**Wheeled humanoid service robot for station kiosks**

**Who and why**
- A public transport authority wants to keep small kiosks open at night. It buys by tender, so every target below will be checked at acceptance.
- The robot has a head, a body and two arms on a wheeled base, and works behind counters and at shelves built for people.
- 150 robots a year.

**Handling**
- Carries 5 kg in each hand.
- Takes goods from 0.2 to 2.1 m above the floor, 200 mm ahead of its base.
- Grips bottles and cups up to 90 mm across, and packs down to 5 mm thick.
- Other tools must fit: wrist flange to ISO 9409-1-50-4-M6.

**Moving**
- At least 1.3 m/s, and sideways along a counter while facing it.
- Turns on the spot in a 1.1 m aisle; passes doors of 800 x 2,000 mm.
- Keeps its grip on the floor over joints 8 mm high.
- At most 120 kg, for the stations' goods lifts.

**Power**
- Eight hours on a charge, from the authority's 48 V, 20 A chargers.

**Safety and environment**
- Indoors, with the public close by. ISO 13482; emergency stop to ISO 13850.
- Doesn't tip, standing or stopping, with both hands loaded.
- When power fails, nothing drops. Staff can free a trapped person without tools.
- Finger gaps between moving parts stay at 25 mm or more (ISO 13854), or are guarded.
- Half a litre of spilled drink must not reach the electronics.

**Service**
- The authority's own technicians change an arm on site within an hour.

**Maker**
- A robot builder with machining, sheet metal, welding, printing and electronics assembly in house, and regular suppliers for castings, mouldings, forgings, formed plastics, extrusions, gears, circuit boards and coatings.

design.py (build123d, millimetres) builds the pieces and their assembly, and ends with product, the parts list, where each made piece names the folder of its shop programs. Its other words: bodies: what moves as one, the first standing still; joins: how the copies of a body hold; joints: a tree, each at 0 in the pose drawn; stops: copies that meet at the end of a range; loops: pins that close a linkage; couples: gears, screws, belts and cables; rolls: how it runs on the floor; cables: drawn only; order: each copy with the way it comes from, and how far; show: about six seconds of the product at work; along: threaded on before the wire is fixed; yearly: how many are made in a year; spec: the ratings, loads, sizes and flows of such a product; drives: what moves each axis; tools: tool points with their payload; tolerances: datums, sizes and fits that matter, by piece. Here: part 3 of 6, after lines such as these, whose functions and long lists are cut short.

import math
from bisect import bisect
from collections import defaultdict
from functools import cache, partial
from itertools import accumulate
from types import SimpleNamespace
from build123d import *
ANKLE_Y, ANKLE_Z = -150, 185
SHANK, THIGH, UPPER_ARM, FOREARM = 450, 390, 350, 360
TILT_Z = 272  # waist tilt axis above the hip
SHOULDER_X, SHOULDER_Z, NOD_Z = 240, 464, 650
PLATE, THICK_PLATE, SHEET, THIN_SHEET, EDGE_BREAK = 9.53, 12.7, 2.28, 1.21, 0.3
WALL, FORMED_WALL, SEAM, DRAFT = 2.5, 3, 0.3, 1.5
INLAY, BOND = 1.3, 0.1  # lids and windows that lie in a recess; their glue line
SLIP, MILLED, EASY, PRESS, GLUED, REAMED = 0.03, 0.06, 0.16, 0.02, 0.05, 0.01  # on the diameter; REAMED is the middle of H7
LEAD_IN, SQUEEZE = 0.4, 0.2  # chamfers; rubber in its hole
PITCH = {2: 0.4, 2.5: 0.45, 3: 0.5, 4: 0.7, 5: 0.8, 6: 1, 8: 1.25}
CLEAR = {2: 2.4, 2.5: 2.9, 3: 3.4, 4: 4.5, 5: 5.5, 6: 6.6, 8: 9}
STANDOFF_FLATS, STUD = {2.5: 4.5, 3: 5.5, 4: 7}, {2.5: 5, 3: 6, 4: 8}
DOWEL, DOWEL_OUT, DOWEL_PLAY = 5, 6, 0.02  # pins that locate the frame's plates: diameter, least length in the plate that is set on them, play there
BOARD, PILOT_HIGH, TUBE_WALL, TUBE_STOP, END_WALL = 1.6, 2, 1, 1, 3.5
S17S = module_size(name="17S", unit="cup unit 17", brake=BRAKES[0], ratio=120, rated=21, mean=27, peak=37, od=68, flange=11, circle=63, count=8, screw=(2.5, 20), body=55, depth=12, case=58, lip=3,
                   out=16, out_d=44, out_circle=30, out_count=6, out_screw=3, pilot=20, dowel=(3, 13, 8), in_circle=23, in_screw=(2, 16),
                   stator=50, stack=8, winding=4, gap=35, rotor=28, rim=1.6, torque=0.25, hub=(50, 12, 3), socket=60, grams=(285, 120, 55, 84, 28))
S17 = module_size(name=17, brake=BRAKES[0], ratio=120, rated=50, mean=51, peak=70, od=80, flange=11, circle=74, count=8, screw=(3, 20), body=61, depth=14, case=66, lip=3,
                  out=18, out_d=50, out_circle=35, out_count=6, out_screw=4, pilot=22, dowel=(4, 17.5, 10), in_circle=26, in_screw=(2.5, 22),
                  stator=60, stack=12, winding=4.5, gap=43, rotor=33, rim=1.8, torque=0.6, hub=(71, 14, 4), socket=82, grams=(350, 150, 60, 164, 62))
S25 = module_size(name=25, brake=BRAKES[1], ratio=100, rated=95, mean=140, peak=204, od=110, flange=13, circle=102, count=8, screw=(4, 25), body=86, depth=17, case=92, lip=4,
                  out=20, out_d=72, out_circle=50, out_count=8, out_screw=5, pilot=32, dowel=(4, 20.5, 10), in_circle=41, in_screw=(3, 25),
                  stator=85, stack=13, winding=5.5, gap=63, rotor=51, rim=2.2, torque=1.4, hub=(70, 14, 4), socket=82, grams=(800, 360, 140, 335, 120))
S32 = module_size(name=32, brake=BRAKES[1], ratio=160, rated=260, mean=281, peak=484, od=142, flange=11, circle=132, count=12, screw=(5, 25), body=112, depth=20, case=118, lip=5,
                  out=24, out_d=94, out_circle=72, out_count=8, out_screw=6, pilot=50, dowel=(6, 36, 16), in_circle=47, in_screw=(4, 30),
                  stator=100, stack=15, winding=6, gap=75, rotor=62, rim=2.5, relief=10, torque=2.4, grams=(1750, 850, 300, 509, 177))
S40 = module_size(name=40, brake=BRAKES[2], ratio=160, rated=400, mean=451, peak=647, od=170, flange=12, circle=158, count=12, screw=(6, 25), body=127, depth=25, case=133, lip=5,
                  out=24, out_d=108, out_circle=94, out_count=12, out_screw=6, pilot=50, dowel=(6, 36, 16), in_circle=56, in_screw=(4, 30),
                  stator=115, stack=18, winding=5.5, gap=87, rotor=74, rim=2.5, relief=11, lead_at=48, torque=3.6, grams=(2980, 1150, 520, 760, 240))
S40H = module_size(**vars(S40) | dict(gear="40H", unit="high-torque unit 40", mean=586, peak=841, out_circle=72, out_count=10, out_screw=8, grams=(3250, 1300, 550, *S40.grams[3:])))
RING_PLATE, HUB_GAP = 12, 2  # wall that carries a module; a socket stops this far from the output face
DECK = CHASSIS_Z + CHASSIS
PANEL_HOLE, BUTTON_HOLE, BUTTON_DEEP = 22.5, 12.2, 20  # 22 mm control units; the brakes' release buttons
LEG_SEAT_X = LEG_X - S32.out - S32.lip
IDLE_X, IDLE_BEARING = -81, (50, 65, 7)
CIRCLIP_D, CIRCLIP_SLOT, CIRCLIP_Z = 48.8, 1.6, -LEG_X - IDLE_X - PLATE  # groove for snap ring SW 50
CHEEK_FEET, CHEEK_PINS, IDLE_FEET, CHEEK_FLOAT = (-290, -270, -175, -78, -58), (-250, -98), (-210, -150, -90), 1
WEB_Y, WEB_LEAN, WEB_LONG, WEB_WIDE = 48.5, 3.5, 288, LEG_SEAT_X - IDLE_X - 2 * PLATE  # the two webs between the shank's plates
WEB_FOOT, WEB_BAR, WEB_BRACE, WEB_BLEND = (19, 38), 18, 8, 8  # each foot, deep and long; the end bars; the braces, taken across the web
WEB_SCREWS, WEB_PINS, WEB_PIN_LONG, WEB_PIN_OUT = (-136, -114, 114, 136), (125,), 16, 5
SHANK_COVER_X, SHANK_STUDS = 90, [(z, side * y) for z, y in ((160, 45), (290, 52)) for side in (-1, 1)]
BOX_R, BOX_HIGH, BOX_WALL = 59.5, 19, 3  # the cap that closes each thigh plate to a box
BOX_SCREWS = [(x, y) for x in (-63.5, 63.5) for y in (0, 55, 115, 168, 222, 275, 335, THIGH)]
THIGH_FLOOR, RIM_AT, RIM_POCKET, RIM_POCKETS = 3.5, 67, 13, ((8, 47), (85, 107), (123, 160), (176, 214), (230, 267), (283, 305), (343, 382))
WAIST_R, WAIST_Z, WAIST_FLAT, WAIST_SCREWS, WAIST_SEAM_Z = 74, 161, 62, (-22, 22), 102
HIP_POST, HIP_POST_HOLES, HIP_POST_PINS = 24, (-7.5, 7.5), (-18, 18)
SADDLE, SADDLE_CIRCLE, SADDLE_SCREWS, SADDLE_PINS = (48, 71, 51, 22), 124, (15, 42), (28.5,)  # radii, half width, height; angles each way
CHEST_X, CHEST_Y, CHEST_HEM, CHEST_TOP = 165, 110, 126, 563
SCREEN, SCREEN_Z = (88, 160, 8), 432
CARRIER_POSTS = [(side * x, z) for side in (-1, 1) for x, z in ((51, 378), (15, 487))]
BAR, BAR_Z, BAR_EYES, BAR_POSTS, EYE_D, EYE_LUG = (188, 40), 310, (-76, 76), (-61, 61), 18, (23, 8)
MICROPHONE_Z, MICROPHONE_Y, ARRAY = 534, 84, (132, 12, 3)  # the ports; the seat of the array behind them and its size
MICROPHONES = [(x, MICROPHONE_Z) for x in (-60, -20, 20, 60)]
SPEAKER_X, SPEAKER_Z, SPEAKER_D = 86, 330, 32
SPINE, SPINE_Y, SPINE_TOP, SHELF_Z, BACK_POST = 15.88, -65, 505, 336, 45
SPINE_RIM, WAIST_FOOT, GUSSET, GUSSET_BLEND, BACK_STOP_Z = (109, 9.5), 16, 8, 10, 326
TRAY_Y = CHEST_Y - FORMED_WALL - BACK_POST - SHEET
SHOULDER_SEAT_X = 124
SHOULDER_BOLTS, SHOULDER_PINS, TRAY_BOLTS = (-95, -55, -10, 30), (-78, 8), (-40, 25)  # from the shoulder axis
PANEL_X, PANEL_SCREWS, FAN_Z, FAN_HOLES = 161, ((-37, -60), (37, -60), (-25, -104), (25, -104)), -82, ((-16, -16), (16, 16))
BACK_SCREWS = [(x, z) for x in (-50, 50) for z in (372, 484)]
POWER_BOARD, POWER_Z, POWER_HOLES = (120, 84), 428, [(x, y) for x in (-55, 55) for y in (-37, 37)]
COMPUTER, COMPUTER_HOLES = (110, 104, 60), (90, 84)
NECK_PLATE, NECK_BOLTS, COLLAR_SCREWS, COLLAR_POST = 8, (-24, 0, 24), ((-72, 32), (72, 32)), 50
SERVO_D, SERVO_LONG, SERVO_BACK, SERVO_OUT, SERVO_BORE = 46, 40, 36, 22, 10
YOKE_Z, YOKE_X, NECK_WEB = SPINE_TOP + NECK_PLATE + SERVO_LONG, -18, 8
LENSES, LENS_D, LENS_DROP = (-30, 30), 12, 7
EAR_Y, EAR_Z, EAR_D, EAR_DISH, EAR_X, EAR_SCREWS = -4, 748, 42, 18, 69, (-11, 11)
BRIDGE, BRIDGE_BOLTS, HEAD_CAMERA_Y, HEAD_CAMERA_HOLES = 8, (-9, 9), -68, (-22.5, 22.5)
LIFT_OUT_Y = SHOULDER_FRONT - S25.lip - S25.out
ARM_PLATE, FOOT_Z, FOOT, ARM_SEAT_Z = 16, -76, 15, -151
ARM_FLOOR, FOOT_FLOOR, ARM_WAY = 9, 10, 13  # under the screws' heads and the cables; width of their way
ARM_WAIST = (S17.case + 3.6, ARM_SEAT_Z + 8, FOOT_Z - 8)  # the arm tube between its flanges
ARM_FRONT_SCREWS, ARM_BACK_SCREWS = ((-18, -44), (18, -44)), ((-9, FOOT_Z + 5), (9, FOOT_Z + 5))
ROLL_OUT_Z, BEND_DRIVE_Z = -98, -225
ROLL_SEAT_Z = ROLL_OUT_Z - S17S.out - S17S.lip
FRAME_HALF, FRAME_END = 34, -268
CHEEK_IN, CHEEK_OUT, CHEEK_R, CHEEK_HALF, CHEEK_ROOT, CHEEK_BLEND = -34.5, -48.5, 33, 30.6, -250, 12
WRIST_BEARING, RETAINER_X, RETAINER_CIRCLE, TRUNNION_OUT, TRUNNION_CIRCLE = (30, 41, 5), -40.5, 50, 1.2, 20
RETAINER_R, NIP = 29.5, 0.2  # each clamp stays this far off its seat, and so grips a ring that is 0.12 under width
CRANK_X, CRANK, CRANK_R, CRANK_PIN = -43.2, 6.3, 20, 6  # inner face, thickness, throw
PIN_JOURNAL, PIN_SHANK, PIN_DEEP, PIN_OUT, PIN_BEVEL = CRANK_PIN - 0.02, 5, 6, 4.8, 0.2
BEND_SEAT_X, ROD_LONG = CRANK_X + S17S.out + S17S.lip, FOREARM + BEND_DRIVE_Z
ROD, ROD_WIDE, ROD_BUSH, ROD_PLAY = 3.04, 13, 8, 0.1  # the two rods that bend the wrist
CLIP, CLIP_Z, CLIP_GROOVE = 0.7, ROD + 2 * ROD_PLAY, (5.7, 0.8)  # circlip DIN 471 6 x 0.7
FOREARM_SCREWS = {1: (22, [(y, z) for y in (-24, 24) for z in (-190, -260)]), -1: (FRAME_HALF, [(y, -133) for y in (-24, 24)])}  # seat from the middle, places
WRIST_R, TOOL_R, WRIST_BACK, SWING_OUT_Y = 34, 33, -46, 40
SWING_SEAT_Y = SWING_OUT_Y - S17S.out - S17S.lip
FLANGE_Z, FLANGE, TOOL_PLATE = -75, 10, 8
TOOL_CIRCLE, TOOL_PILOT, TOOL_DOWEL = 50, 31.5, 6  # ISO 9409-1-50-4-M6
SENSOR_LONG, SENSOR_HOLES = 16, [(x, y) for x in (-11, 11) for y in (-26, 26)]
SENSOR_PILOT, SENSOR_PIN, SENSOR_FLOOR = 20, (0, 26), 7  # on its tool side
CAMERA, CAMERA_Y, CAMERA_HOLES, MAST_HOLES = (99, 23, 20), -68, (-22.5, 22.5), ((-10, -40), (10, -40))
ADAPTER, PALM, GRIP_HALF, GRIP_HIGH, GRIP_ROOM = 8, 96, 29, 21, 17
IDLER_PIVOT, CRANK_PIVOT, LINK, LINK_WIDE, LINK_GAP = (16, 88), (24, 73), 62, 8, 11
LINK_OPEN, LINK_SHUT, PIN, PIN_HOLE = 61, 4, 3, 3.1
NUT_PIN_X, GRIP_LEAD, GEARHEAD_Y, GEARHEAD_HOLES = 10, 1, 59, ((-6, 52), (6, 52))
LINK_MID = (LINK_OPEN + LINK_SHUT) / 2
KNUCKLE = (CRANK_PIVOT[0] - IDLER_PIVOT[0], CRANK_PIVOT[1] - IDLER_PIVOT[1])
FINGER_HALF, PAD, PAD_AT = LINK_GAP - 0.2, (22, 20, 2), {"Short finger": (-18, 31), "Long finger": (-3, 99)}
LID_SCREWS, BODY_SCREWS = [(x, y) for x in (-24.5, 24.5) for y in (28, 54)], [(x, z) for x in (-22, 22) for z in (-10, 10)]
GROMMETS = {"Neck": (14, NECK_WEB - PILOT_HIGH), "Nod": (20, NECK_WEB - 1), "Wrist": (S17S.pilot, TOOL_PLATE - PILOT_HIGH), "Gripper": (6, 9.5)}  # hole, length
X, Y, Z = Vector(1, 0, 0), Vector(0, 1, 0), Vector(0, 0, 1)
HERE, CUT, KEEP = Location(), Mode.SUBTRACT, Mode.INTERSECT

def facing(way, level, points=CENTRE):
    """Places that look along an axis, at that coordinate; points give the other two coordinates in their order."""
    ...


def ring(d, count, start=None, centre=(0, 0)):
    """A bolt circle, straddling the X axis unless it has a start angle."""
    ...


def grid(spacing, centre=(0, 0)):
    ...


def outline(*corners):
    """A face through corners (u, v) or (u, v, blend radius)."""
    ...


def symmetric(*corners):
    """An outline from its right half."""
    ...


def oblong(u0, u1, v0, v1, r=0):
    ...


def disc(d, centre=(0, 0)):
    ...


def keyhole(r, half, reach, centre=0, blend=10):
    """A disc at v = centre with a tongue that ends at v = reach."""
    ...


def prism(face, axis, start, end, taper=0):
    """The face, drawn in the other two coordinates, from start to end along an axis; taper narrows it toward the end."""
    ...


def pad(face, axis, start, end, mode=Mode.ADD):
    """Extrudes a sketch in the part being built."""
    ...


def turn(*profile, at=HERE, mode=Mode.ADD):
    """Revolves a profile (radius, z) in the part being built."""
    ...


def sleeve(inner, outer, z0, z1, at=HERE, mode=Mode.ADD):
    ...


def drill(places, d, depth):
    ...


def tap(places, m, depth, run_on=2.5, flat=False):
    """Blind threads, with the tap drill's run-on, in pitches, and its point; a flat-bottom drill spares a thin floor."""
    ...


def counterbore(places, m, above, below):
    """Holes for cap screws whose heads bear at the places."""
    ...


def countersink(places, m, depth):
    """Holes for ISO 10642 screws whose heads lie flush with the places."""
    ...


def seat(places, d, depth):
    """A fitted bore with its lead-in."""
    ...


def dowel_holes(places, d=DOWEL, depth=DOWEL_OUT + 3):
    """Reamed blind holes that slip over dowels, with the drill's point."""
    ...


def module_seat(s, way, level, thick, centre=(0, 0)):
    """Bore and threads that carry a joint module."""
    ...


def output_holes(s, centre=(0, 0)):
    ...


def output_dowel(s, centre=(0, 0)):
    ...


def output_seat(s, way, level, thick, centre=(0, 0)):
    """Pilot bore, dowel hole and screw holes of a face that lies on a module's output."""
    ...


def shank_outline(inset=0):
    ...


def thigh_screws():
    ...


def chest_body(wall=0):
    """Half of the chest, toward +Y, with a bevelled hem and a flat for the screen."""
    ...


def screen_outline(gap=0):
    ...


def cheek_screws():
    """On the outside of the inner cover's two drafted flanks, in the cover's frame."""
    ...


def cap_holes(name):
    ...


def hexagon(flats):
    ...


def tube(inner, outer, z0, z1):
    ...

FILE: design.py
def make_release_button():
    """The panel's face is z = 0. The key lies sunk in its collar, so that a knock doesn't press it."""
    with BuildPart() as button:
        turn((0, -BUTTON_DEEP), (5, -BUTTON_DEEP), (5, -10), (6, -10), (6, 0), (8.5, 0), (8, 4), (5.5, 4), (5.5, 2), (0, 2))
    return button.part


def make_panel_nut(d=22, flats=27, high=4):
    with BuildPart() as nut:
        pad(hexagon(flats), Z, -high, 0)
        drill(facing(Z, 0), d, high)
    return nut.part


def make_ankle_cheek():
    """On the drive side; it takes the ankle's torque into the chassis."""
    front, back, foot = CHEEK_FEET[0] - ANKLE_Y - 10, CHEEK_FEET[-1] - ANKLE_Y + 10, DECK - ANKLE_Z
    with BuildPart() as cheek:
        pad(outline((front, foot), (back, foot), (back, foot + 26, 20), (38, 46, 40), (-30, 46, 40), (front, foot + 26, 20)), X, 0, THICK_PLATE)
        pad(outline((front + 36, foot + 24, 10), (back - 32, foot + 24, 10), (44, -52, 10), (-64, -52, 10)), X, 0, THICK_PLATE, CUT)
        output_seat(S40H, -X, 0, THICK_PLATE)
        dowel_holes(facing(-Z, foot, [(THICK_PLATE / 2, y - ANKLE_Y) for y in CHEEK_PINS]))
        tap(facing(-Z, foot, [(THICK_PLATE / 2, y - ANKLE_Y) for y in CHEEK_FEET]), 6, 14.5)
    return cheek.part


def make_ankle_idle_cheek():
    """Carries the stub axle, and no torque."""
    half, foot = IDLE_FEET[-1] - ANKLE_Y + 10, DECK - ANKLE_Z
    with BuildPart() as cheek:
        pad(symmetric((half, foot), (half, foot + 26, 20), (36, 46, 40)), X, 0, THICK_PLATE)
        pad(symmetric((half - 16, foot + 24, 10), (38, -48, 10)), X, 0, THICK_PLATE, CUT)
        seat(facing(X, THICK_PLATE), S32.pilot, THICK_PLATE)
        drill(facing(X, THICK_PLATE, output_holes(S32)), CLEAR[S32.out_screw], THICK_PLATE)
        tap(facing(-Z, foot, [(THICK_PLATE / 2, y - ANKLE_Y) for y in IDLE_FEET]), 6, 14.5)
    return cheek.part


def web_places():
    """Behind and in front. One lies end for end, so that their dowels stand across the diagonal."""
    return [Pos((LEG_SEAT_X + IDLE_X) / 2, side * WEB_Y, SHANK / 2) * Rot(X=side * (90 - WEB_LEAN)) for side in (1, -1)]


def web_holes(stations):
    return [tuple((at * Pos(0, station)).position)[1:] for at in web_places() for station in stations]


def shank_plate(face, inward, lower, upper):
    """The holes for the webs' two dowels are reamed in one set-up with the seats of the joints, and put both plates on the same axes."""
    pad(face, X, 0, PLATE)
    for window in (symmetric(*lower, (37, SHANK / 2 - 8, 14)), symmetric((38, SHANK / 2 + 8, 14), *upper)):
        pad(window, X, 0, PLATE, CUT)
    drill(facing(X, PLATE, web_holes(WEB_SCREWS)), CLEAR[6], PLATE)
    dowel_holes(facing(inward, PLATE * (inward == X), web_holes(WEB_PINS)), depth=WEB_PIN_OUT + 1.5)
    drill(facing(X, PLATE, [(y, z) for z, y in SHANK_STUDS]), 4, PLATE)


def make_shank_drive_plate():
    with BuildPart() as plate:
        shank_plate(shank_outline(2.5), -X, [(30, 96, 14)], [(44, SHANK - 96, 14)])
        for s, z in ((S40H, 0), (S40, SHANK)):
            module_seat(s, X, PLATE, PLATE, (0, z))
    return plate.part


def make_shank_idle_plate():
    with BuildPart() as plate:
        shank_plate(symmetric((45, -45, 45), (45, 30, 40), (51.5, 105, 40), (67.5, 370, 40), (45, SHANK - 20, 40), (45, SHANK + 45, 45)), X,
                    [(27, 48, 14)], [(44, SHANK - 96, 30), (32, SHANK - 48, 14)])
        axes = facing(X, PLATE, [(0, 0), (0, SHANK)])
        seat(axes, IDLE_BEARING[1] + SLIP, IDLE_BEARING[2])
        drill(axes, IDLE_BEARING[1] - 4, PLATE)
    return plate.part


def make_shank_web():
    """A cross of braces on four feet. Two of them close the shank's plates to a box that resists twist."""
    half, end = WEB_WIDE / 2, WEB_LONG / 2
    root, heel, bar = half - WEB_FOOT[0], end - WEB_FOOT[1], end - WEB_BAR
    slope = heel / (root - WEB_BRACE / 2)
    corner = bar / slope - WEB_BRACE / 2
    with BuildPart() as web:
        with BuildSketch(Plane.XY.offset(-THICK_PLATE / 2)):
            Rectangle(WEB_WIDE, WEB_LONG)
            with PolarLocations(0, 2):
                add(outline((half, -heel), (root, -heel, WEB_BLEND), (WEB_BRACE / 2, 0, WEB_BLEND), (root, heel, WEB_BLEND), (half, heel)), mode=CUT)
                add(outline((0, slope * WEB_BRACE / 2, WEB_BLEND), (corner, bar, WEB_BLEND), (-corner, bar, WEB_BLEND)), mode=CUT)
        extrude(amount=THICK_PLATE)
        for side in (1, -1):
            tap(facing(X * side, half * side, [(y, 0) for y in WEB_SCREWS]), 6, 12.5)
            dowel_holes(facing(X * side, half * side, [(y, 0) for y in WEB_PINS]), DOWEL - PRESS - DOWEL_PLAY, WEB_PIN_LONG - WEB_PIN_OUT + 2)
    return web.part


def make_stub_axle():
    """Its face, on z = 0, repeats the pilot and threads of the size 32 module, so that both sides of a link are alike."""
    bore, pilot, journal, shoulder = 21, (S32.pilot - SLIP) / 2, IDLE_BEARING[0] / 2 + 0.005, CIRCLIP_Z + IDLE_BEARING[2]
    end = CIRCLIP_Z - CIRCLIP_SLOT - 5
    with BuildPart() as axle:
        turn((bore, PILOT_HIGH), (pilot - LEAD_IN, PILOT_HIGH), (pilot, PILOT_HIGH - LEAD_IN), (pilot, 0), (43, 0), (43, -12), (27, -12), (27, shoulder), (journal, shoulder),
             (journal, end + LEAD_IN), (journal - LEAD_IN, end), (bore, end))
        sleeve(CIRCLIP_D, IDLE_BEARING[1], CIRCLIP_Z - CIRCLIP_SLOT, CIRCLIP_Z, mode=CUT)
        drill(facing(Z, 0, output_holes(S32)), S32.out_screw, 12)
    return axle.part


def make_circlip():
    """Snap ring SW 50. It has no lugs, and so bears on the inner ring alone."""
    with BuildPart() as clip:
        sleeve(CIRCLIP_D, CIRCLIP_D + 4.6, 0, 1.5)
        pad(oblong(-1.5, 1.5, -31, 0), Z, 0, 1.5, CUT)
    return clip.part


def make_thigh_plate():
    """In the frame of its cover: Y from knee to hip, Z outward. The knee end takes either the drive or a stub axle."""
    inside = BOX_R - BOX_WALL
    with BuildPart() as plate:
        pad(oblong(-76.5, 76.5, -76.5, THIGH + 76.5, 76.5), Z, 0, PLATE)
        pad(oblong(-inside, inside, 58, THIGH - 54, 14), Z, THIGH_FLOOR, PLATE, CUT)
        with BuildSketch(Plane.XY.offset(THIGH_FLOOR)):  # pockets in the rim, between the screws
            for y, start in ((0, 180), (THIGH, 0)):
                SlotArc(Edge.make_circle(RIM_AT, Plane((0, y, 0)), start + 13, start + 167), RIM_POCKET)
            for y0, y1 in RIM_POCKETS:
                with Locations((-RIM_AT, (y0 + y1) / 2), (RIM_AT, (y0 + y1) / 2)):
                    SlotOverall(y1 - y0, RIM_POCKET, rotation=90)
        extrude(amount=PLATE, mode=CUT)
        for y in (0, THIGH):
            output_seat(S32, -Z, 0, PLATE, (0, y))
        drill(facing(Z, PLATE, output_holes(S40)), CLEAR[S40.out_screw], PLATE)
        drill(facing(Z, PLATE, thigh_screws()), 4, PLATE)
        tap(facing(Z, PLATE, BOX_SCREWS), 4, 7.1, run_on=1.5, flat=True)
    return plate.part


def box_outline(inset=0):
    r = BOX_R - inset
    return oblong(-r, r, -r, THIGH + r, r)

def make_thigh_box():
    """Screwed on a thigh plate, it makes a closed section that resists twist."""
    top = PLATE + BOX_HIGH
    with BuildPart() as box:
        pad(box_outline(), Z, PLATE, top)
        for x, y in BOX_SCREWS:
            pad(oblong(x - math.copysign(12, x), x + math.copysign(4.5, x), y - 4.5, y + 4.5, 2), Z, PLATE, top)
        fillet([e for e in box.edges().filter_by(Axis.Z) if BOX_R - 1 < abs(e.center().X) < BOX_R + 1], 3.3)
        pad(box_outline(BOX_WALL), Z, PLATE, top - WALL, CUT)
        drill(facing(Z, top, [(0, 0), (0, THIGH)]), 46, WALL)  # cable ways
        drill(facing(Z, top, BOX_SCREWS), CLEAR[4], BOX_HIGH)
    return box.part


def saddle_holes(angles):
    return [ring(SADDLE_CIRCLE, 1, way * angle)[0] for angle in angles for way in (1, -1)]


def make_hip_drive_cheek():
    """Its head is a saddle round the waist's motor, which spreads the hip's torque on four screws."""
    (inner, outer, half, high), top, x, neck = SADDLE, WAIST_Z - RING_PLATE, LEG_SEAT_X - RING_PLATE, HIP_POST - 1.5
    with BuildPart() as cheek:
        pad((disc(2 * outer) - disc(2 * inner)) & oblong(38, LEG_SEAT_X, -half, half), Z, top - high, top)
        pad(keyhole(72, neck, top), X, x, LEG_SEAT_X)
        pad(symmetric((neck, S32.circle / 2 + 2), (neck, top - high, 3.3), (neck + 3.3, top - high), (neck + 3.3, top)), X, inner + 1, LEG_SEAT_X)
        module_seat(S32, X, LEG_SEAT_X, RING_PLATE)
        tap(facing(Z, top, saddle_holes(SADDLE_SCREWS)), 6, 16)
        dowel_holes(facing(Z, top, saddle_holes(SADDLE_PINS)))
    return cheek.part


def make_hip_idle_cheek():
    boss, top = IDLE_X + LEG_SEAT_X, WAIST_Z - RING_PLATE
    with BuildPart() as cheek:
        pad(keyhole(40, HIP_POST, top), X, 0, RING_PLATE)
        pad(oblong(10 - HIP_POST, HIP_POST - 10, 46, top - 26, 11), X, 0, RING_PLATE, CUT)
        tap(facing(Z, top, [(RING_PLATE / 2, y) for y in HIP_POST_HOLES]), 6, 16)
        dowel_holes(facing(Z, top, [(RING_PLATE / 2, y) for y in HIP_POST_PINS]))
        pad(disc(76), X, boss, 0)
        seat(facing(X, RING_PLATE), IDLE_BEARING[1] + 0.4, RING_PLATE - boss - PLATE)
        drill(facing(X, boss + PLATE), IDLE_BEARING[1] + SLIP, IDLE_BEARING[2])
        drill(facing(-X, boss), IDLE_BEARING[1] - 4, PLATE)
    return cheek.part


def waist_ring_holes(angles=SADDLE_SCREWS, stations=HIP_POST_HOLES):
    return saddle_holes(angles) + [(RING_PLATE / 2 - LEG_SEAT_X, y) for y in stations]


def make_waist_ring():
    with BuildPart() as part:
        pad(disc(140), Z, -RING_PLATE, 0)
        pad(oblong(-80, 80, -WAIST_FLAT, WAIST_FLAT), Z, -RING_PLATE, 0, KEEP)
        module_seat(S25, Z, 0, RING_PLATE)
        counterbore(facing(Z, -6.2, waist_ring_holes()), 6, 7, 6)
        drill(facing(Z, 0, waist_ring_holes(SADDLE_PINS, HIP_POST_PINS)), DOWEL - PRESS, RING_PLATE)
        for way in (1, -1):
            tap(facing(Y * way, WAIST_FLAT * way, [(x, -RING_PLATE / 2) for x in WAIST_SCREWS]), 3, 7)
    return part.part


def make_waist_bracket():
    """Stands on the waist's output, z = 0, and holds the tilt module between two gussets."""
    axis, front, half = TILT_Z - WAIST_Z - S25.lip - S25.out, SPINE_Y + S25.out + S25.lip, 56
    with BuildPart() as bracket:
        pad(oblong(-half, half, front, 36), Z, 0, WAIST_FOOT)
        pad(symmetric((half, 0), (half, axis + half, 24)), Y, front, front + RING_PLATE)
        for side in (1, -1):
            pad(outline((front, 0), (36, 0), (36, WAIST_FOOT + 14, 10), (front + RING_PLATE, axis + 28, 12), (front + RING_PLATE, axis + 32), (front, axis + 32)), X, side * (half - GUSSET - GUSSET_BLEND), side * half)
        pad(oblong(GUSSET - half, half - GUSSET, WAIST_FOOT, 2 * axis, GUSSET_BLEND), Y, front + RING_PLATE, 36, CUT)
        module_seat(S25, -Y, front, RING_PLATE, (0, axis))
        output_seat(S25, -Z, 0, WAIST_FOOT)
    return bracket.part


# ================================================================ trunk and head
def shoulder_bolts(heights):
    return [(side * (SHOULDER_SEAT_X - RING_PLATE / 2), SHOULDER_Z + z) for side in (1, -1) for z in heights]


def make_spine():
    with BuildPart() as plate:
        pad(symmetric((40, TILT_Z - 38, 30), (106, 300, 24), (SHOULDER_SEAT_X + 1, 362, 30), (SHOULDER_SEAT_X + 1, SPINE_TOP, 6)), Y, -SPINE, 0)
        for window in (oblong(-42, 42, 352, 476, 16), oblong(60, 104, 362, 488, 12), oblong(-104, -60, 362, 488, 12)):
            pad(window, Y, -SPINE, 0, CUT)
        for side in (1, -1):  # rebates under the chest's flanks
            pad(oblong(side * SPINE_RIM[0], side * 140, TILT_Z, SPINE_TOP), Y, -SPINE, -SPINE_RIM[1], CUT)
        output_seat(S25, Y, 0, SPINE, (0, TILT_Z))
        drill(facing(Y, 0, shoulder_bolts(SHOULDER_BOLTS)), CLEAR[5], SPINE)
        drill(facing(Y, 0, shoulder_bolts(SHOULDER_PINS)), DOWEL - PRESS, SPINE)
        drill(facing(Y, 0, CARRIER_POSTS + [(x, BAR_Z) for x in BAR_POSTS]), CLEAR[3], SPINE)
        drill(facing(Y, 0, [(x, SPEAKER_Z) for x in (-SPEAKER_X, SPEAKER_X)]), SPEAKER_D - 4, SPINE)
        tap(facing(Z, SPINE_TOP, [(x, -SPINE / 2) for x in NECK_BOLTS]), 4, 10)
    return plate.part


def shoulder_plate(side):
    with BuildPart() as plate:
        pad(outline((SPINE_Y, -104), (-40, -112, 10), (36, -112, 14), (TRAY_Y, -52), (TRAY_Y, 34), (30, 58, 30), (-30, 58, 30), (SPINE_Y, 39)), X, -side * RING_PLATE, 0)
        module_seat(S25, X * side, 0, RING_PLATE)
        drill(facing(X * side, 0, [(0, FAN_Z)]), 36, RING_PLATE)
        drill(facing(X * side, 0, [*PANEL_SCREWS, *((y, FAN_Z + z) for y, z in FAN_HOLES)]), 3, RING_PLATE)
        tap(facing(-Y, SPINE_Y, [(-side * RING_PLATE / 2, z) for z in SHOULDER_BOLTS]), 5, 12)
        dowel_holes(facing(-Y, SPINE_Y, [(-side * RING_PLATE / 2, z) for z in SHOULDER_PINS]))
        tap(facing(Y, TRAY_Y, [(-side * RING_PLATE / 2, z) for z in TRAY_BOLTS]), 4, 7)
    return plate.part


def make_left_shoulder_plate():
    return shoulder_plate(1)


def make_right_shoulder_plate():
    return shoulder_plate(-1)


def tray_slot(more=0):
    return oblong(-34 - more, 34 + more, 474 - more, 492 + more, 9 + more)


def make_tray_grommet():
    with BuildPart() as edging:
        pad(tray_slot(-BOND), Y, TRAY_Y - 1, TRAY_Y + SHEET)
        pad(tray_slot(2), Y, TRAY_Y + SHEET, TRAY_Y + SHEET + 1.5)
        pad(tray_slot(-1.5), Y, TRAY_Y - 1, TRAY_Y + SHEET + 1.5, CUT)
    return edging.part


def grommet(hole, long):
    r, bore = (hole + SQUEEZE) / 2, hole / 2 - 1.2
    with BuildPart() as part:
        turn((bore, -long), (r, -long), (r, 0), (r + 0.7, 0), (r + 0.7, 1), (bore, 1, 0.8))
    return part.part


def make_neck_grommet():
    return grommet(*GROMMETS["Neck"])


def make_nod_grommet():
    return grommet(*GROMMETS["Nod"])


def make_wrist_grommet():
    return grommet(*GROMMETS["Wrist"])


def make_gripper_grommet():
    return grommet(*GROMMETS["Gripper"])


def make_electronics_tray():
    """Closes the shoulder box behind; its shelf carries the computer."""
    half, bend = 62, 3
    with BuildPart() as tray:
        pad(symmetric((half, 360), (half + 6, 360), (half + 6, 412, 6), (SHOULDER_SEAT_X + 2, 412, 6), (SHOULDER_SEAT_X + 2, 498, 6)), Y, TRAY_Y, TRAY_Y + SHEET)
        pad(outline((TRAY_Y, 360), (TRAY_Y, SHELF_Z, bend), (-54, SHELF_Z), (-54, SHELF_Z - SHEET), (TRAY_Y + SHEET, SHELF_Z - SHEET, bend + SHEET), (TRAY_Y + SHEET, 360)), X, -half, half)
        drill(facing(-Y, TRAY_Y, shoulder_bolts(TRAY_BOLTS) + BACK_SCREWS), CLEAR[4], SHEET)
        drill(facing(-Y, TRAY_Y, [(x, POWER_Z + z) for x, z in POWER_HOLES]), CLEAR[3], SHEET)
        pad(tray_slot(), Y, TRAY_Y, TRAY_Y + SHEET, CUT)  # cable way
        pad(oblong(-44, 44, POWER_Z - 28, POWER_Z + 28, 14), Y, TRAY_Y, TRAY_Y + SHEET, CUT)
        pad(oblong(-34, 34, -32, 32, 14), Z, SHELF_Z - SHEET, SHELF_Z, CUT)
        drill(facing(Z, SHELF_Z, grid(COMPUTER_HOLES)), CLEAR[4], SHEET)
    return tray.part


def make_nut(m):  # ISO 4032
    with BuildPart() as nut:
        pad(hexagon({**STANDOFF_FLATS, 10: 16}[m]), Z, 0, {10: 8.4}.get(m, 0.8 * m))
        drill(facing(-Z, 0), m, m)
    return nut.part


def make_power_board():
    with BuildPart() as board:
        pad(oblong(-POWER_BOARD[0] / 2, POWER_BOARD[0] / 2, -POWER_BOARD[1] / 2, POWER_BOARD[1] / 2, 3), Z, 0, BOARD)
        drill(facing(Z, BOARD, POWER_HOLES), 3.2, BOARD)
    return board.part


def make_fan():
    with BuildPart() as fan:
        pad(oblong(-20, 20, -20, 20, 3), Z, 0, 10)
        sleeve(20, 37, 0, 10, mode=CUT)
        add([prism(oblong(9, 19.5, -1, 1), Z, 0, 2).rotate(Axis.Z, angle) for angle in range(45, 360, 90)])
        drill(facing(Z, 10, grid((32, 32))), CLEAR[3], 10)
    return fan.part


def make_speaker():
    with BuildPart() as speaker:
        turn((0, -12), (9, -12), (9, -6), (SPEAKER_D / 2 - 2.5, 0), (SPEAKER_D / 2, 0), (SPEAKER_D / 2, 2), (SPEAKER_D / 2 - 2, 2), (4, -1), (0, 0))
    return speaker.part


def make_screen():
    with BuildPart() as screen:
        pad(screen_outline(), Y, CHEST_Y - SCREEN[2], CHEST_Y + 0.2)
    return screen.part


def make_screen_carrier():
    """Its two rails are bonded inside the chest's flat; the screen is taped to its cross bars."""
    face, floor, foot = CHEST_Y - FORMED_WALL - BOND, CHEST_Y - SCREEN[2] - BOND, SPINE - SPINE_Y
    with BuildPart() as carrier:
        pad(oblong(-56, 56, 368, 494, 4), Y, floor - 2.5, floor)
        pad(oblong(-38, 38, 382, 480, 6), Y, floor - 2.5, floor, CUT)
        for side in (1, -1):
            pad(oblong(side * 46, side * 56, 372, 490, 2), Y, floor, face)
        for at in facing(Y, 0, CARRIER_POSTS):
            sleeve(0, 9, foot, floor - 1, at)
        drill(facing(-Y, foot, CARRIER_POSTS), 4, 9)  # heat-set inserts
    return carrier.part


def array_outline(more=0):
    half, high = ARRAY[0] / 2 + more, ARRAY[1] / 2 + more
    return oblong(-half, half, MICROPHONE_Z - high, MICROPHONE_Z + high, 2)


def make_microphone_holder():
    """Bonded inside the chest. A closed duct leads from each port to its microphone, and keeps the fans' noise out."""
    with BuildPart() as holder:
        add(chest_body(FORMED_WALL).moved(Pos(0, -BOND)))
        pad(array_outline(1), Y, MICROPHONE_Y, CHEST_Y, KEEP)
        drill(facing(-Y, MICROPHONE_Y, MICROPHONES), 3, CHEST_Y - MICROPHONE_Y)
    return holder.part


def make_microphone_array():
    with BuildPart() as array:
        pad(array_outline(), Y, MICROPHONE_Y - ARRAY[2], MICROPHONE_Y)
        drill(facing(Y, MICROPHONE_Y, MICROPHONES), 2, 1.5)
    return array.part


def make_chest_camera():
    with BuildPart() as camera:
        turn((0, -22), (EYE_D / 2, -22), (EYE_D / 2, 0), (6, 0.8), (5, 0), (3, 0.8), (0, 1.1))
    return camera.part


def servo_holes(circle):
    return ring(circle, 4)


def make_neck_plate():
    with BuildPart() as plate:
        pad(symmetric((32, SPINE_Y - SPINE, 4), (32, 16, 12), (78, 24, 6), (78, 40, 6)), Z, 0, NECK_PLATE)
        counterbore(facing(Z, 3.5, [(x, SPINE_Y - SPINE / 2) for x in NECK_BOLTS]), 4, 5, 4)
        drill(facing(Z, NECK_PLATE, servo_holes(SERVO_BACK)), CLEAR[3], NECK_PLATE)
        drill(facing(Z, NECK_PLATE), 18, NECK_PLATE)
        drill(facing(Z, NECK_PLATE, COLLAR_SCREWS), 3, NECK_PLATE)
    return plate.part


def make_neck_servo():
    with BuildPart() as case:
        turn((SERVO_BORE / 2, 0), (SERVO_D / 2, 0), (SERVO_D / 2, SERVO_LONG - 2), (15.4, SERVO_LONG - 2), (15.4, SERVO_LONG - 10), (SERVO_BORE / 2, SERVO_LONG - 10))
        drill(facing(-Z, 0, servo_holes(SERVO_BACK)), 3, 7)
    return case.part


def make_neck_servo_output():
    with BuildPart() as flange:
        sleeve(SERVO_BORE, 30, SERVO_LONG - 9.7, SERVO_LONG)
        sleeve(SERVO_BORE, 14 - SLIP, SERVO_LONG, SERVO_LONG + PILOT_HIGH)
        drill(facing(Z, SERVO_LONG, servo_holes(SERVO_OUT)), 3, 7)
    return flange.part


def make_neck_yoke():
    axis = NOD_Z - YOKE_Z
    with BuildPart() as yoke:
        pad(outline((YOKE_X - NECK_WEB, -16), (16, -16, 12), (16, 16, 12), (YOKE_X - NECK_WEB, 16)), Z, 0, NECK_WEB)
        pad(keyhole(SERVO_D / 2, 16, 0, axis), X, YOKE_X - NECK_WEB, YOKE_X)
        seat(facing(-Z, 0), 14, NECK_WEB)
        drill(facing(-Z, 0, servo_holes(SERVO_OUT)), CLEAR[3], NECK_WEB)
        drill(facing(X, YOKE_X, ring(SERVO_BACK, 4, centre=(0, axis))), CLEAR[3], NECK_WEB)
        drill(facing(X, YOKE_X, [(0, axis)]), GROMMETS["Nod"][0], NECK_WEB)
    return yoke.part


def make_head_upright():
    top = EAR_Z - BRIDGE / 2 - NOD_Z
    with BuildPart() as plate:
        pad(symmetric((16, -16, 16), (16, top)), X, 0, NECK_WEB)
        seat(facing(-X, 0), 14, NECK_WEB)
        drill(facing(-X, 0, servo_holes(SERVO_OUT)), CLEAR[3], NECK_WEB)
        tap(facing(Z, top, [(NECK_WEB / 2, y) for y in BRIDGE_BOLTS]), 3, 9)
    return plate.part


def make_head_bridge():
    half = BRIDGE / 2
    with BuildPart() as bridge:
        pad(symmetric((30, HEAD_CAMERA_Y - 9, 5), (30, EAR_Y - 16, 12), (EAR_X, EAR_Y - 16), (EAR_X, EAR_Y + 16), (30, EAR_Y + 20, 12)), Z, -half, half)
        pad(oblong(-16, 16, -52, 6, 10), Z, -half, half, CUT)
        drill(facing(Z, half, [(YOKE_X + SERVO_LONG + NECK_WEB / 2, y) for y in BRIDGE_BOLTS] + [(x, HEAD_CAMERA_Y) for x in HEAD_CAMERA_HOLES]), CLEAR[3], BRIDGE)
        for side in (1, -1):
            tap(facing(X * side, EAR_X * side, [(EAR_Y + y, 0) for y in EAR_SCREWS]), 3, 7)
    return bridge.part


def make_head_camera():
    with BuildPart() as camera:
        pad(oblong(-40, 40, -10, 10, 3), Z, 0, 18)
        for x in LENSES:
            pad(disc(LENS_D, (x, LENS_DROP)), Y, -22, -10)
        drill(facing(-Z, 0, [(x, 0) for x in HEAD_CAMERA_HOLES]), 3, 6)
    return camera.part


# ================================================================ frames of the arm
def make_arm_bracket():
    """From the lift module's output, under the shoulder drum, to the arm tube, which its pilot centres."""
    front, back, top, half = LIFT_OUT_Y - ARM_PLATE, S17.od / 2 + 2, FOOT_Z + FOOT, ARM_WAY / 2
    with BuildPart() as bracket:
        pad(keyhole(35, 31, top + 6), Y, front, LIFT_OUT_Y)
        pad(outline((front, top + 6), (front, top), (front + 6, FOOT_Z), (-44, FOOT_Z), (-44, top), (LIFT_OUT_Y, top, 5), (LIFT_OUT_Y, top + 6)), X, -31, 31)
        pad(symmetric((31, -48), (31, -42, 10), (42, -24, 20), (42, 17, 20), (17, back, 8)), Z, FOOT_Z, top)
        pad(disc(S17.case - EASY), Z, FOOT_Z - PILOT_HIGH, FOOT_Z)
        pad(oblong(-half, half, FOOT_Z + FOOT_FLOOR, 0, 5), Y, front, LIFT_OUT_Y - ARM_FLOOR, CUT)  # cable way
        pad(oblong(-half, half, FOOT_Z + FOOT_FLOOR, -38, 5), Y, front, -20, CUT)
        output_seat(S25, Y, LIFT_OUT_Y, ARM_PLATE)
        drill(facing(-Y, front), S25.pilot + 2, ARM_PLATE - ARM_FLOOR)
        counterbore(facing(-Y, LIFT_OUT_Y - ARM_FLOOR, output_holes(S25)), S25.out_screw, ARM_PLATE, ARM_FLOOR)
        tap(facing(-Y, front, ARM_FRONT_SCREWS) + facing(Y, back, ARM_BACK_SCREWS), 3, 6.5)
        drill(facing(Z, top), 58, FOOT + PILOT_HIGH)
        counterbore(facing(Z, FOOT_Z + FOOT_FLOOR, ring(S17.circle, S17.count)), 3, FOOT - FOOT_FLOOR, FOOT_FLOOR)
    return bracket.part


def make_arm_tube():
    r, bore = S17.od / 2, S17.case / 2
    with BuildPart() as part:
        turn((bore + LEAD_IN, ARM_SEAT_Z), (r, ARM_SEAT_Z), (r, FOOT_Z), (bore + LEAD_IN, FOOT_Z), (bore, FOOT_Z - LEAD_IN), (bore, ARM_SEAT_Z + LEAD_IN))
        sleeve(ARM_WAIST[0], S17.od, *ARM_WAIST[1:], mode=CUT)
        drill(facing(Z, FOOT_Z, ring(S17.circle, S17.count)) + facing(-Z, ARM_SEAT_Z, ring(S17.circle, S17.count)), 3, 8)
    return part.part


def make_forearm_frame():
    """A tub between the roll module's seat and the wrist cheek; the bend module lies across it."""
    half, wrist, room = FRAME_HALF, [(0, -FOREARM)], FRAME_HALF - 3
    outer, holes = FOREARM_SCREWS[1]
    with BuildPart() as part:
        pad(outline((-half, -half, 8), (outer, -half), (outer, half), (-half, half, 8)), Z, -141, ROLL_SEAT_Z)
        pad(oblong(-half, half, -half, half, 8), Z, ROLL_SEAT_Z - 8, ROLL_SEAT_Z)
        pad(oblong(-half, half, FRAME_END, -141), X, BEND_SEAT_X, outer)
        pad(keyhole(CHEEK_R, CHEEK_HALF, CHEEK_ROOT, -FOREARM), X, CHEEK_OUT, CHEEK_IN)
        pad(outline((CHEEK_OUT, CHEEK_ROOT), (CHEEK_OUT, FRAME_END - 20), (CHEEK_IN, FRAME_END - 20), (CHEEK_IN, FRAME_END, CHEEK_BLEND), (0, FRAME_END), (0, CHEEK_ROOT)), Y, -CHEEK_HALF, CHEEK_HALF)
        drill(facing(-X, CHEEK_OUT, [(0, BEND_DRIVE_Z)]), S17S.od + 2, BEND_SEAT_X - CHEEK_OUT)  # the cheek's root wraps round the reducer
        pad(symmetric((19, -262, 5.5), (19, -251, 2), (room, -245, 6), (room, -197, 6), (19, -195.5, 3), (19, -185, 3), (room, -183, 6), (room, ROLL_SEAT_Z - 11, 7.5)), X, BEND_SEAT_X + 8, outer, CUT)
        pad(oblong(-25, 25, -186, -141, 6), X, -half, BEND_SEAT_X + 8, CUT)  # room for the roll driver's plugs
        pad(oblong(-20, 20, -160, ROLL_SEAT_Z - 11, 7.5), X, -half, 0, CUT)
        module_seat(S17S, Z, ROLL_SEAT_Z, 56)
        module_seat(S17S, -X, BEND_SEAT_X, 8, (0, BEND_DRIVE_Z))
        drill(facing(-X, CHEEK_OUT, wrist), 2 * RETAINER_R + 0.6, RETAINER_X + NIP - CHEEK_OUT)
        seat(facing(-X, RETAINER_X + NIP, wrist), WRIST_BEARING[1] + SLIP, WRIST_BEARING[2] - NIP)
        drill(facing(-X, RETAINER_X, wrist), WRIST_BEARING[1] - 3, 8)
        drill(facing(-X, RETAINER_X, ring(RETAINER_CIRCLE, 6, 0, wrist[0])), 3, 8)
        pad(oblong(-8, 8, FRAME_END, -250), X, 4, outer, CUT)  # cable way
        tap(facing(X, outer, holes) + facing(-X, -half, FOREARM_SCREWS[-1][1]), 3, 6.5)
        tap([Rot(Z=90) * at * Pos(0, 0, -WALL) for at in cheek_screws()], 3, 7)
    return part.part


def make_wrist_retainer():
    """Clamps the wrist bearing's outer ring against the cheek's lip."""
    with BuildPart() as retainer:
        sleeve(WRIST_BEARING[1] - 3, 2 * RETAINER_R, 0, SHEET)
        countersink(facing(Z, SHEET, ring(RETAINER_CIRCLE, 6, 0)), 3, SHEET)
    return retainer.part


def crank_pins():
    return ring(2 * CRANK_R, 2, 0)


def crank_disc():
    sleeve(0, 2 * CRANK_R + 12, 0, CRANK)
    drill(facing(Z, CRANK, crank_pins()), PIN_SHANK - PRESS, CRANK)


def make_drive_crank():
    with BuildPart() as crank:
        crank_disc()
        output_seat(S17S, -Z, 0, CRANK)
        counterbore(facing(Z, 3, output_holes(S17S)), S17S.out_screw, CRANK, 3)
    return crank.part


def trunnion_holes():
    return ring(TRUNNION_CIRCLE, 4)


def make_wrist_crank():
    """Its nose slips over the trunnion and clamps the bearing's inner ring."""
    nose = CRANK_X - RETAINER_X
    with BuildPart() as crank:
        crank_disc()
        sleeve(0, WRIST_BEARING[0] + 3.4, nose, 0)
        seat(facing(-Z, nose), WRIST_BEARING[0], TRUNNION_OUT + NIP)
        counterbore(facing(Z, CRANK - 4.2, trunnion_holes()), 4, CRANK, CRANK)
        drill(facing(Z, CRANK, ring(TRUNNION_CIRCLE, 2, 0)), 4 + DOWEL_PLAY, CRANK - nose)
    return crank.part


def make_wrist_rod():
    r = ROD_WIDE / 2
    with BuildPart() as rod:
        pad(oblong(-r, r, -r, ROD_LONG + r, r), Z, 0, ROD)
        drill(facing(Z, ROD, [(0, 0), (0, ROD_LONG)]), ROD_BUSH + REAMED, ROD)  # 8 H7, for a wrapped bush to ISO 3547
    return rod.part


def make_rod_bush():
    """Its outside is oversize as sold; its bore is that in an H7 eye."""
    return tube(CRANK_PIN + 0.02, ROD_BUSH + 0.04, 0, 3)


def make_crank_pin():
    """The journal is ground to 6 f7. Its shoulder stops on the crank's face, z = 0, and so the circlip sets the rod's end play."""
    shank, r = PIN_SHANK / 2, PIN_JOURNAL / 2
    with BuildPart() as pin:
        turn((0, -PIN_DEEP), (shank - LEAD_IN, -PIN_DEEP), (shank, LEAD_IN - PIN_DEEP), (shank, 0), (r, 0), (r, PIN_OUT - PIN_BEVEL), (r - PIN_BEVEL, PIN_OUT), (0, PIN_OUT))
        sleeve(CLIP_GROOVE[0], ROD_BUSH, CLIP_Z + CLIP - CLIP_GROOVE[1], CLIP_Z + CLIP, mode=CUT)
    return pin.part


def make_rod_circlip():  # DIN 471
    with BuildPart() as clip:
        pad(disc(7.8, (0, 0.25)), Z, 0, CLIP)
        pad(oblong(-3.15, 3.15, -5.3, -1.7, 1), Z, 0, CLIP)
        pad(oblong(-0.75, 0.75, -6, 0), Z, 0, CLIP, CUT)
        drill(facing(Z, CLIP), CLIP_GROOVE[0], CLIP)
        drill(facing(Z, CLIP, [(-1.95, -3.9), (1.95, -3.9)]), 1.2, CLIP)
    return clip.part


@cache
def make_left_wrist_body():
    """Holds the swing module; its trunnion runs in the cheek and takes the crank."""
    r, end = WRIST_R, RETAINER_X - TRUNNION_OUT
    with BuildPart() as body:
        pad(outline((-r, -20), (-19, -r, 16), (r, -r, r), (r, r, r), (-19, r, 16), (-r, 20)), Y, WRIST_BACK, SWING_SEAT_Y)
        pad(disc(WRIST_BEARING[0] + 3.4), X, RETAINER_X + WRIST_BEARING[2], -r)
        pad(disc(WRIST_BEARING[0] - SLIP), X, end, -r)
        module_seat(S17S, Y, SWING_SEAT_Y, 16)
        drill(facing(Y, SWING_SEAT_Y), S17S.case - 2, SWING_SEAT_Y - WRIST_BACK)
        tap(facing(-X, end, trunnion_holes()), 4, 9.5)
        drill(facing(-X, end, ring(TRUNNION_CIRCLE, 2, 0)), 4 - PRESS, 17)
        tap(facing(-Y, WRIST_BACK, [(x, -z) for x, z in cap_holes("wrist")]), 2.5, 7)
        pad(oblong(20, 40, -6, 6), Y, WRIST_BACK, WRIST_BACK + 9, CUT)  # cable way
    return body.part


def make_right_wrist_body():
    return mirror(make_left_wrist_body(), Plane.YZ)


def make_tool_bracket():
    back = FLANGE_Z + FLANGE
    with BuildPart() as bracket:
        pad(symmetric((20, FLANGE_Z), (20, 20, 20)), Y, SWING_OUT_Y, SWING_OUT_Y + TOOL_PLATE)
        pad(keyhole(TOOL_R, 20, SWING_OUT_Y + TOOL_PLATE, blend=6), Z, FLANGE_Z, back)
        pad(keyhole(TOOL_R, 16, MAST_HOLES[0][1] - 6, blend=6), Z, FLANGE_Z, back)
        drill(facing(Y, SWING_OUT_Y + TOOL_PLATE), S17S.pilot, TOOL_PLATE)
        drill(facing(-Y, SWING_OUT_Y, output_dowel(S17S)), S17S.dowel[0] + DOWEL_PLAY, TOOL_PLATE)
        counterbore(facing(Y, SWING_OUT_Y + 4.5, output_holes(S17S)), S17S.out_screw, 4, 5)
        seat(facing(-Z, FLANGE_Z), TOOL_PILOT, FLANGE)
        drill(facing(-Z, FLANGE_Z, ring(TOOL_CIRCLE, 4)), 6, FLANGE)
        drill(facing(-Z, FLANGE_Z, [(TOOL_CIRCLE / 2, 0)]), TOOL_DOWEL + REAMED, FLANGE)  # H7
        drill(facing(-Z, FLANGE_Z, MAST_HOLES), 3, FLANGE)
    return bracket.part


def make_camera_mast():
    with BuildPart() as mast:
        pad(symmetric((16, MAST_HOLES[0][1] + 5, 3), (16, CAMERA_Y + 18, 4), (30, CAMERA_Y + 14, 4), (30, CAMERA_Y - 7, 4)), Z, 0, SHEET)
        drill(facing(Z, SHEET, [*MAST_HOLES, *((x, CAMERA_Y) for x in CAMERA_HOLES)]), CLEAR[3], SHEET)
    return mast.part


def camera_face(inset):
    wide, high = CAMERA[0] / 2 - inset, CAMERA[1] / 2 - inset
    return oblong(-wide, wide, -high, high, high)


def make_wrist_camera():
    with BuildPart() as camera:
        pad(camera_face(0), Z, 0, CAMERA[2])
        pad(camera_face(2), Z, CAMERA[2] - 2, CAMERA[2], CUT)
        drill(facing(-Z, 0, [(x, 0) for x in CAMERA_HOLES]), 3, 5)
    return camera.part


def make_wrist_camera_glass():
    with BuildPart() as glass:
        pad(camera_face(2), Z, CAMERA[2] - 2, CAMERA[2])
        drill(facing(Z, CAMERA[2], [(x, 0) for x in (-35, -8, 20, 35)]), 8, 0.4)
    return glass.part


def make_camera_plug():
    with BuildPart() as plug:
        pad(oblong(-4, 4, 3, 15, 3), X, CAMERA[0] / 2, CAMERA[0] / 2 + 18)
    return plug.part


def make_force_sensor():
    """Its robot side lies on z = 0, its tool side below, from where it is screwed on."""
    with BuildPart() as sensor:
        turn((0, -SENSOR_LONG), (TOOL_R, -SENSOR_LONG), (TOOL_R, -9), (TOOL_R - 1, -8.5), (TOOL_R, -8), (TOOL_R, 0), ((TOOL_PILOT - SLIP) / 2, 0), ((TOOL_PILOT - SLIP) / 2, 3), (0, 3))
        pad(disc(TOOL_DOWEL - SLIP, (TOOL_CIRCLE / 2, 0)), Z, 0, 5)
        counterbore(facing(-Z, -SENSOR_FLOOR, ring(TOOL_CIRCLE, 4)), 6, SENSOR_LONG, SENSOR_FLOOR)
        seat(facing(-Z, -SENSOR_LONG), SENSOR_PILOT, PILOT_HIGH + 0.5)
        drill(facing(-Z, -SENSOR_LONG, ring(2 * SENSOR_PIN[1], 2, 90)), 4 + DOWEL_PLAY, 6)
        drill(facing(-Z, -SENSOR_LONG, SENSOR_HOLES), 4, 7.5)
    return sensor.part


# ================================================================ gripper
def pivots():
    return [(side * x, y) for x, y in (IDLER_PIVOT, CRANK_PIVOT) for side in (1, -1)]


def gripper_outline():
    return symmetric((GRIP_HALF - 3, ADAPTER), (GRIP_HALF, ADAPTER + 10, 10), (GRIP_HALF, 82, 8), (20, PALM, 6))


def make_gripper_adapter():
    pilot = (SENSOR_PILOT - SLIP) / 2
    with BuildPart() as adapter:
        turn((0, -PILOT_HIGH), (pilot - LEAD_IN, -PILOT_HIGH), (pilot, LEAD_IN - PILOT_HIGH), (pilot, 0), (TOOL_R, 0), (TOOL_R, ADAPTER - 0.5), (TOOL_R - 0.5, ADAPTER), (0, ADAPTER))
        drill(facing(Z, ADAPTER, [SENSOR_PIN]), 4 - PRESS, ADAPTER)
        counterbore(facing(Z, 3.5, SENSOR_HOLES), 4, 5, 4)
        counterbore(facing(-Z, 3.5, BODY_SCREWS), 3, 4, 5)
    return adapter.part


def make_gripper_body():
    with BuildPart() as body:
        pad(gripper_outline(), Z, -GRIP_HIGH, GRIP_ROOM)
        pad(symmetric((17, ADAPTER + 4, 5.5), (17, 22, 6), (20, 34, 6), (20, 60), (40, 60), (40, 100), (9, 100), (9, PALM - 6, 3)), Z, -GRIP_ROOM, GRIP_ROOM, CUT)
        drill(facing(-Z, -GRIP_HIGH, pivots()), PIN - PRESS, GRIP_HIGH - GRIP_ROOM)
        drill(facing(-Z, -GRIP_HIGH, GEARHEAD_HOLES), CLEAR[3], GRIP_HIGH - GRIP_ROOM)
        drill(facing(X, GRIP_HALF, [(40, 0)]), 6, 10)  # cable entry
        drill(facing(Y, PALM), CLEAR[3], 6)  # a hexagon key reaches the lead screw, to open the fingers without power
        tap(facing(Z, GRIP_ROOM, LID_SCREWS) + facing(-Y, ADAPTER, BODY_SCREWS), 3, 7)
    return body.part


def make_gripper_lid():
    with BuildPart() as lid:
        pad(gripper_outline(), Z, GRIP_ROOM, GRIP_HIGH)
        drill(facing(Z, GRIP_HIGH, pivots()), PIN_HOLE, 4)
        drill(facing(Z, GRIP_HIGH, LID_SCREWS), CLEAR[3], 4)
    return lid.part


def finger_link(forked):
    """Two ears on a web, from the pivot along +Y. The crank's ears end in forks for the nut's pin."""
    r, high = LINK_WIDE / 2, GRIP_ROOM - 0.15
    with BuildPart() as link:
        pad(oblong(-r, r, -r, LINK + r, r), Z, -high, high)
        if forked:
            swing = Rot(Z=LINK_MID)
            pad(oblong(-18.5, 0, -3.4, 3.4, 0.8).moved(swing), Z, -high, high)
            pad(oblong(-22, -11.5, -PIN_HOLE / 2, PIN_HOLE / 2, PIN_HOLE / 2).moved(swing), Z, -high, high, CUT)
        for y0, y1 in ((-30, 22), (40, LINK + 20)):
            pad(oblong(y0, y1, -LINK_GAP, LINK_GAP), X, -25, 10, CUT)
        drill(facing(Z, high, [(0, 0), (0, LINK)]), PIN_HOLE, 2 * high)
    return link.part


def make_finger_crank():
    return finger_link(True)


def make_finger_idler():
    return finger_link(False)


def finger(*blade):
    """The origin is the idler's pin; the gripping face looks toward -X."""
    x, y = KNUCKLE
    with BuildPart() as part:
        pad(outline((-5, -2, 6), (x - 2, y - 5, 3), (x + 5, y - 3, 3), *blade), Z, -FINGER_HALF, FINGER_HALF)
        drill(facing(Z, FINGER_HALF, [(0, 0), KNUCKLE]), PIN - PRESS, 2 * FINGER_HALF)
    return part.part


def make_short_finger():
    x, y = PAD_AT["Short finger"]
    return finger((6, 8, 10), (x + 9, 20, 8), (x + 5, y + 12, 2), (x, y + 12), (x, 14, 4))


def make_long_finger():
    """Bowed, to go round a cup or a bottle."""
    x, y = PAD_AT["Long finger"]
    return finger((7, 6, 10), (2, 24, 16), (20, 62, 40), (x + 8, y - 6, 12), (x + 6, y + 12, 2), (x, y + 12), (x, y - 12, 3), (10, 62, 32), (-12, 24, 10))


def make_finger_pad():
    with BuildPart() as part:
        pad(oblong(-PAD[0] / 2, PAD[0] / 2, -PAD[1] / 2, PAD[1] / 2, 2), Z, 0, PAD[2])
    return part.part

def make_gripper_motor():
    with BuildPart() as motor:
        pad(oblong(-11, 11, -GRIP_ROOM, 11, 1), Y, GEARHEAD_Y - 14, GEARHEAD_Y)
        pad(disc(21), Y, ADAPTER + 6, GEARHEAD_Y - 14)
        drill(facing(Y, GEARHEAD_Y), 6.4, 8)
        drill(facing(-Z, -GRIP_ROOM, GEARHEAD_HOLES), 3, 7)
    return motor.part


def make_lead_screw():
    end = PALM - 8 - GEARHEAD_Y
    with BuildPart() as part:
        sleeve(0, 6, -7.7, end)
        pad(hexagon(2.5), Z, end - 3, end, CUT)
    return part.part


def make_gripper_nut():
    with BuildPart() as nut:
        pad(oblong(-NUT_PIN_X - 3.5, NUT_PIN_X + 3.5, -4, 4, 2), Z, -FINGER_HALF, FINGER_HALF)
        drill(facing(Y, 4), 6, 8)
        drill(facing(Z, FINGER_HALF, [(-NUT_PIN_X, 0), (NUT_PIN_X, 0)]), PIN - PRESS, 2 * FINGER_HALF)
    return nut.part


# ================================================================ layout: every copy's place, body and step
PLACES, BODIES = defaultdict(list), defaultdict(list)
ORDER, JOINS, JOINTS, STOPS, COUPLES, LOOPS, DRIVES, TOOLS, WHEELS, CABLES = ([] for _ in range(10))
MODULES, FASTENERS = {}, {}


def point(at, *p):
    return [round(v, 10) for v in (at * Pos(*p)).position] if p else point(at, 0, 0, 0)


def direction(at, way):
    return [round(v, 12) for v in (at * Pos(Vector(way))).position - at.position]


def put(piece, body, at):
    PLACES[piece].append(at)
    BODIES[body].append(copy := f"{piece}-{len(PLACES[piece])}")
    return copy


def step(steps, names, at, way, travel):
    steps.append({"put": names, "from": direction(at, way), "travel": travel})


def fit(steps, piece, body, at, way=Z, travel=60, **joins):
    """One copy in a step of its own; it comes from that way in its own frame."""
    copy = put(piece, body, at)
    step(steps, [copy], at, way, travel)
    JOINS.extend([copy, other, how] for how, other in joins.items())
    return copy


def fit_all(steps, piece, body, places, travel=40):
    names = [put(piece, body, at) for at in places]
    step(steps, names, places[0], Z, travel)
    return names


def fit_group(steps, name, group, at, way=None, travel=0, path=()):
    steps.append({"group": name, "steps": group})
    if path:
        steps.append({"put": ["@" + name], "path": [direction(at, move) for move in path]})
    else:
        step(steps, ["@" + name], at, way, travel)


def screws(steps, body, at, places, m, long, kind="Cap"):
    """Cap screws are class 12.9. Where metal is clamped to metal they go in with medium thread locker."""
    name = f"{kind} screw M{m}x{long}"
    FASTENERS[name] = {"bought": f"{dict(Cap='ISO4762', Button='ISO7380', Sunk='ISO10642')[kind]} M{m}x{long}", "finish": "blackened steel"}
    for batch in [[p] for p in places] if kind == "Sunk" else [places]:
        fit_all(steps, name, body, [at * p for p in batch], long + 2)


def threads(places, m, depth, male=False, pitch=None):
    return [{"male": male, "d": m, "pitch": pitch or PITCH[m], "from": point(p), "to": point(p, 0, 0, -depth)} for p in places]


def standoffs(steps, body, at, places, m, long):
    name = f"Standoff M{m}x{long}"
    FASTENERS[name] = {"bought": f"hexagon standoff M{m} x {long}, male and female", "material": "brass", "finish": "nickel", "grams": round(0.0066 * STANDOFF_FLATS[m] ** 2 * long, 1),
                       "threads": threads([HERE], m, STUD[m], True) + threads(facing(Z, long), m, min(8, long - 1.5))}
    fit_all(steps, name, body, [at * p for p in places], 12)


def dowels(steps, body, at, places, d, long, host):
    """Presses dowels into the host, until their lower ends lie on the places."""
    name = f"Dowel {d}x{long}"
    FASTENERS[name] = {"bought": f"hardened and ground dowel pin ISO 8734 {d} m6 x {long}", "material": "hardened steel", "finish": "ground steel", "grams": round(0.0062 * d * d * long, 1)}
    JOINS.extend([pin, host, "press"] for pin in fit_all(steps, name, body, [at * p for p in places], long + 6))


def bearing(steps, name, at, fixed, moving, way, housing=None):
    """Sets a bearing against its shoulder, in a housing that is named with retaining compound, and gives the inner ring."""
    outer, inner = put(f"{name} outer ring", fixed, at), put(f"{name} inner ring", moving, at)
    step(steps, [outer, inner], at, way, 70)
    JOINS.extend([[outer, housing, "glue"]] if housing else [])
    return inner


def hinge(name, on, moves, at, axis=Z, span=None):
    JOINTS.append({"name": name, "type": "hinge", "on": on, "moves": moves, "at": point(at), "axis": direction(at, axis), **({"range": list(span)} if span else {})})
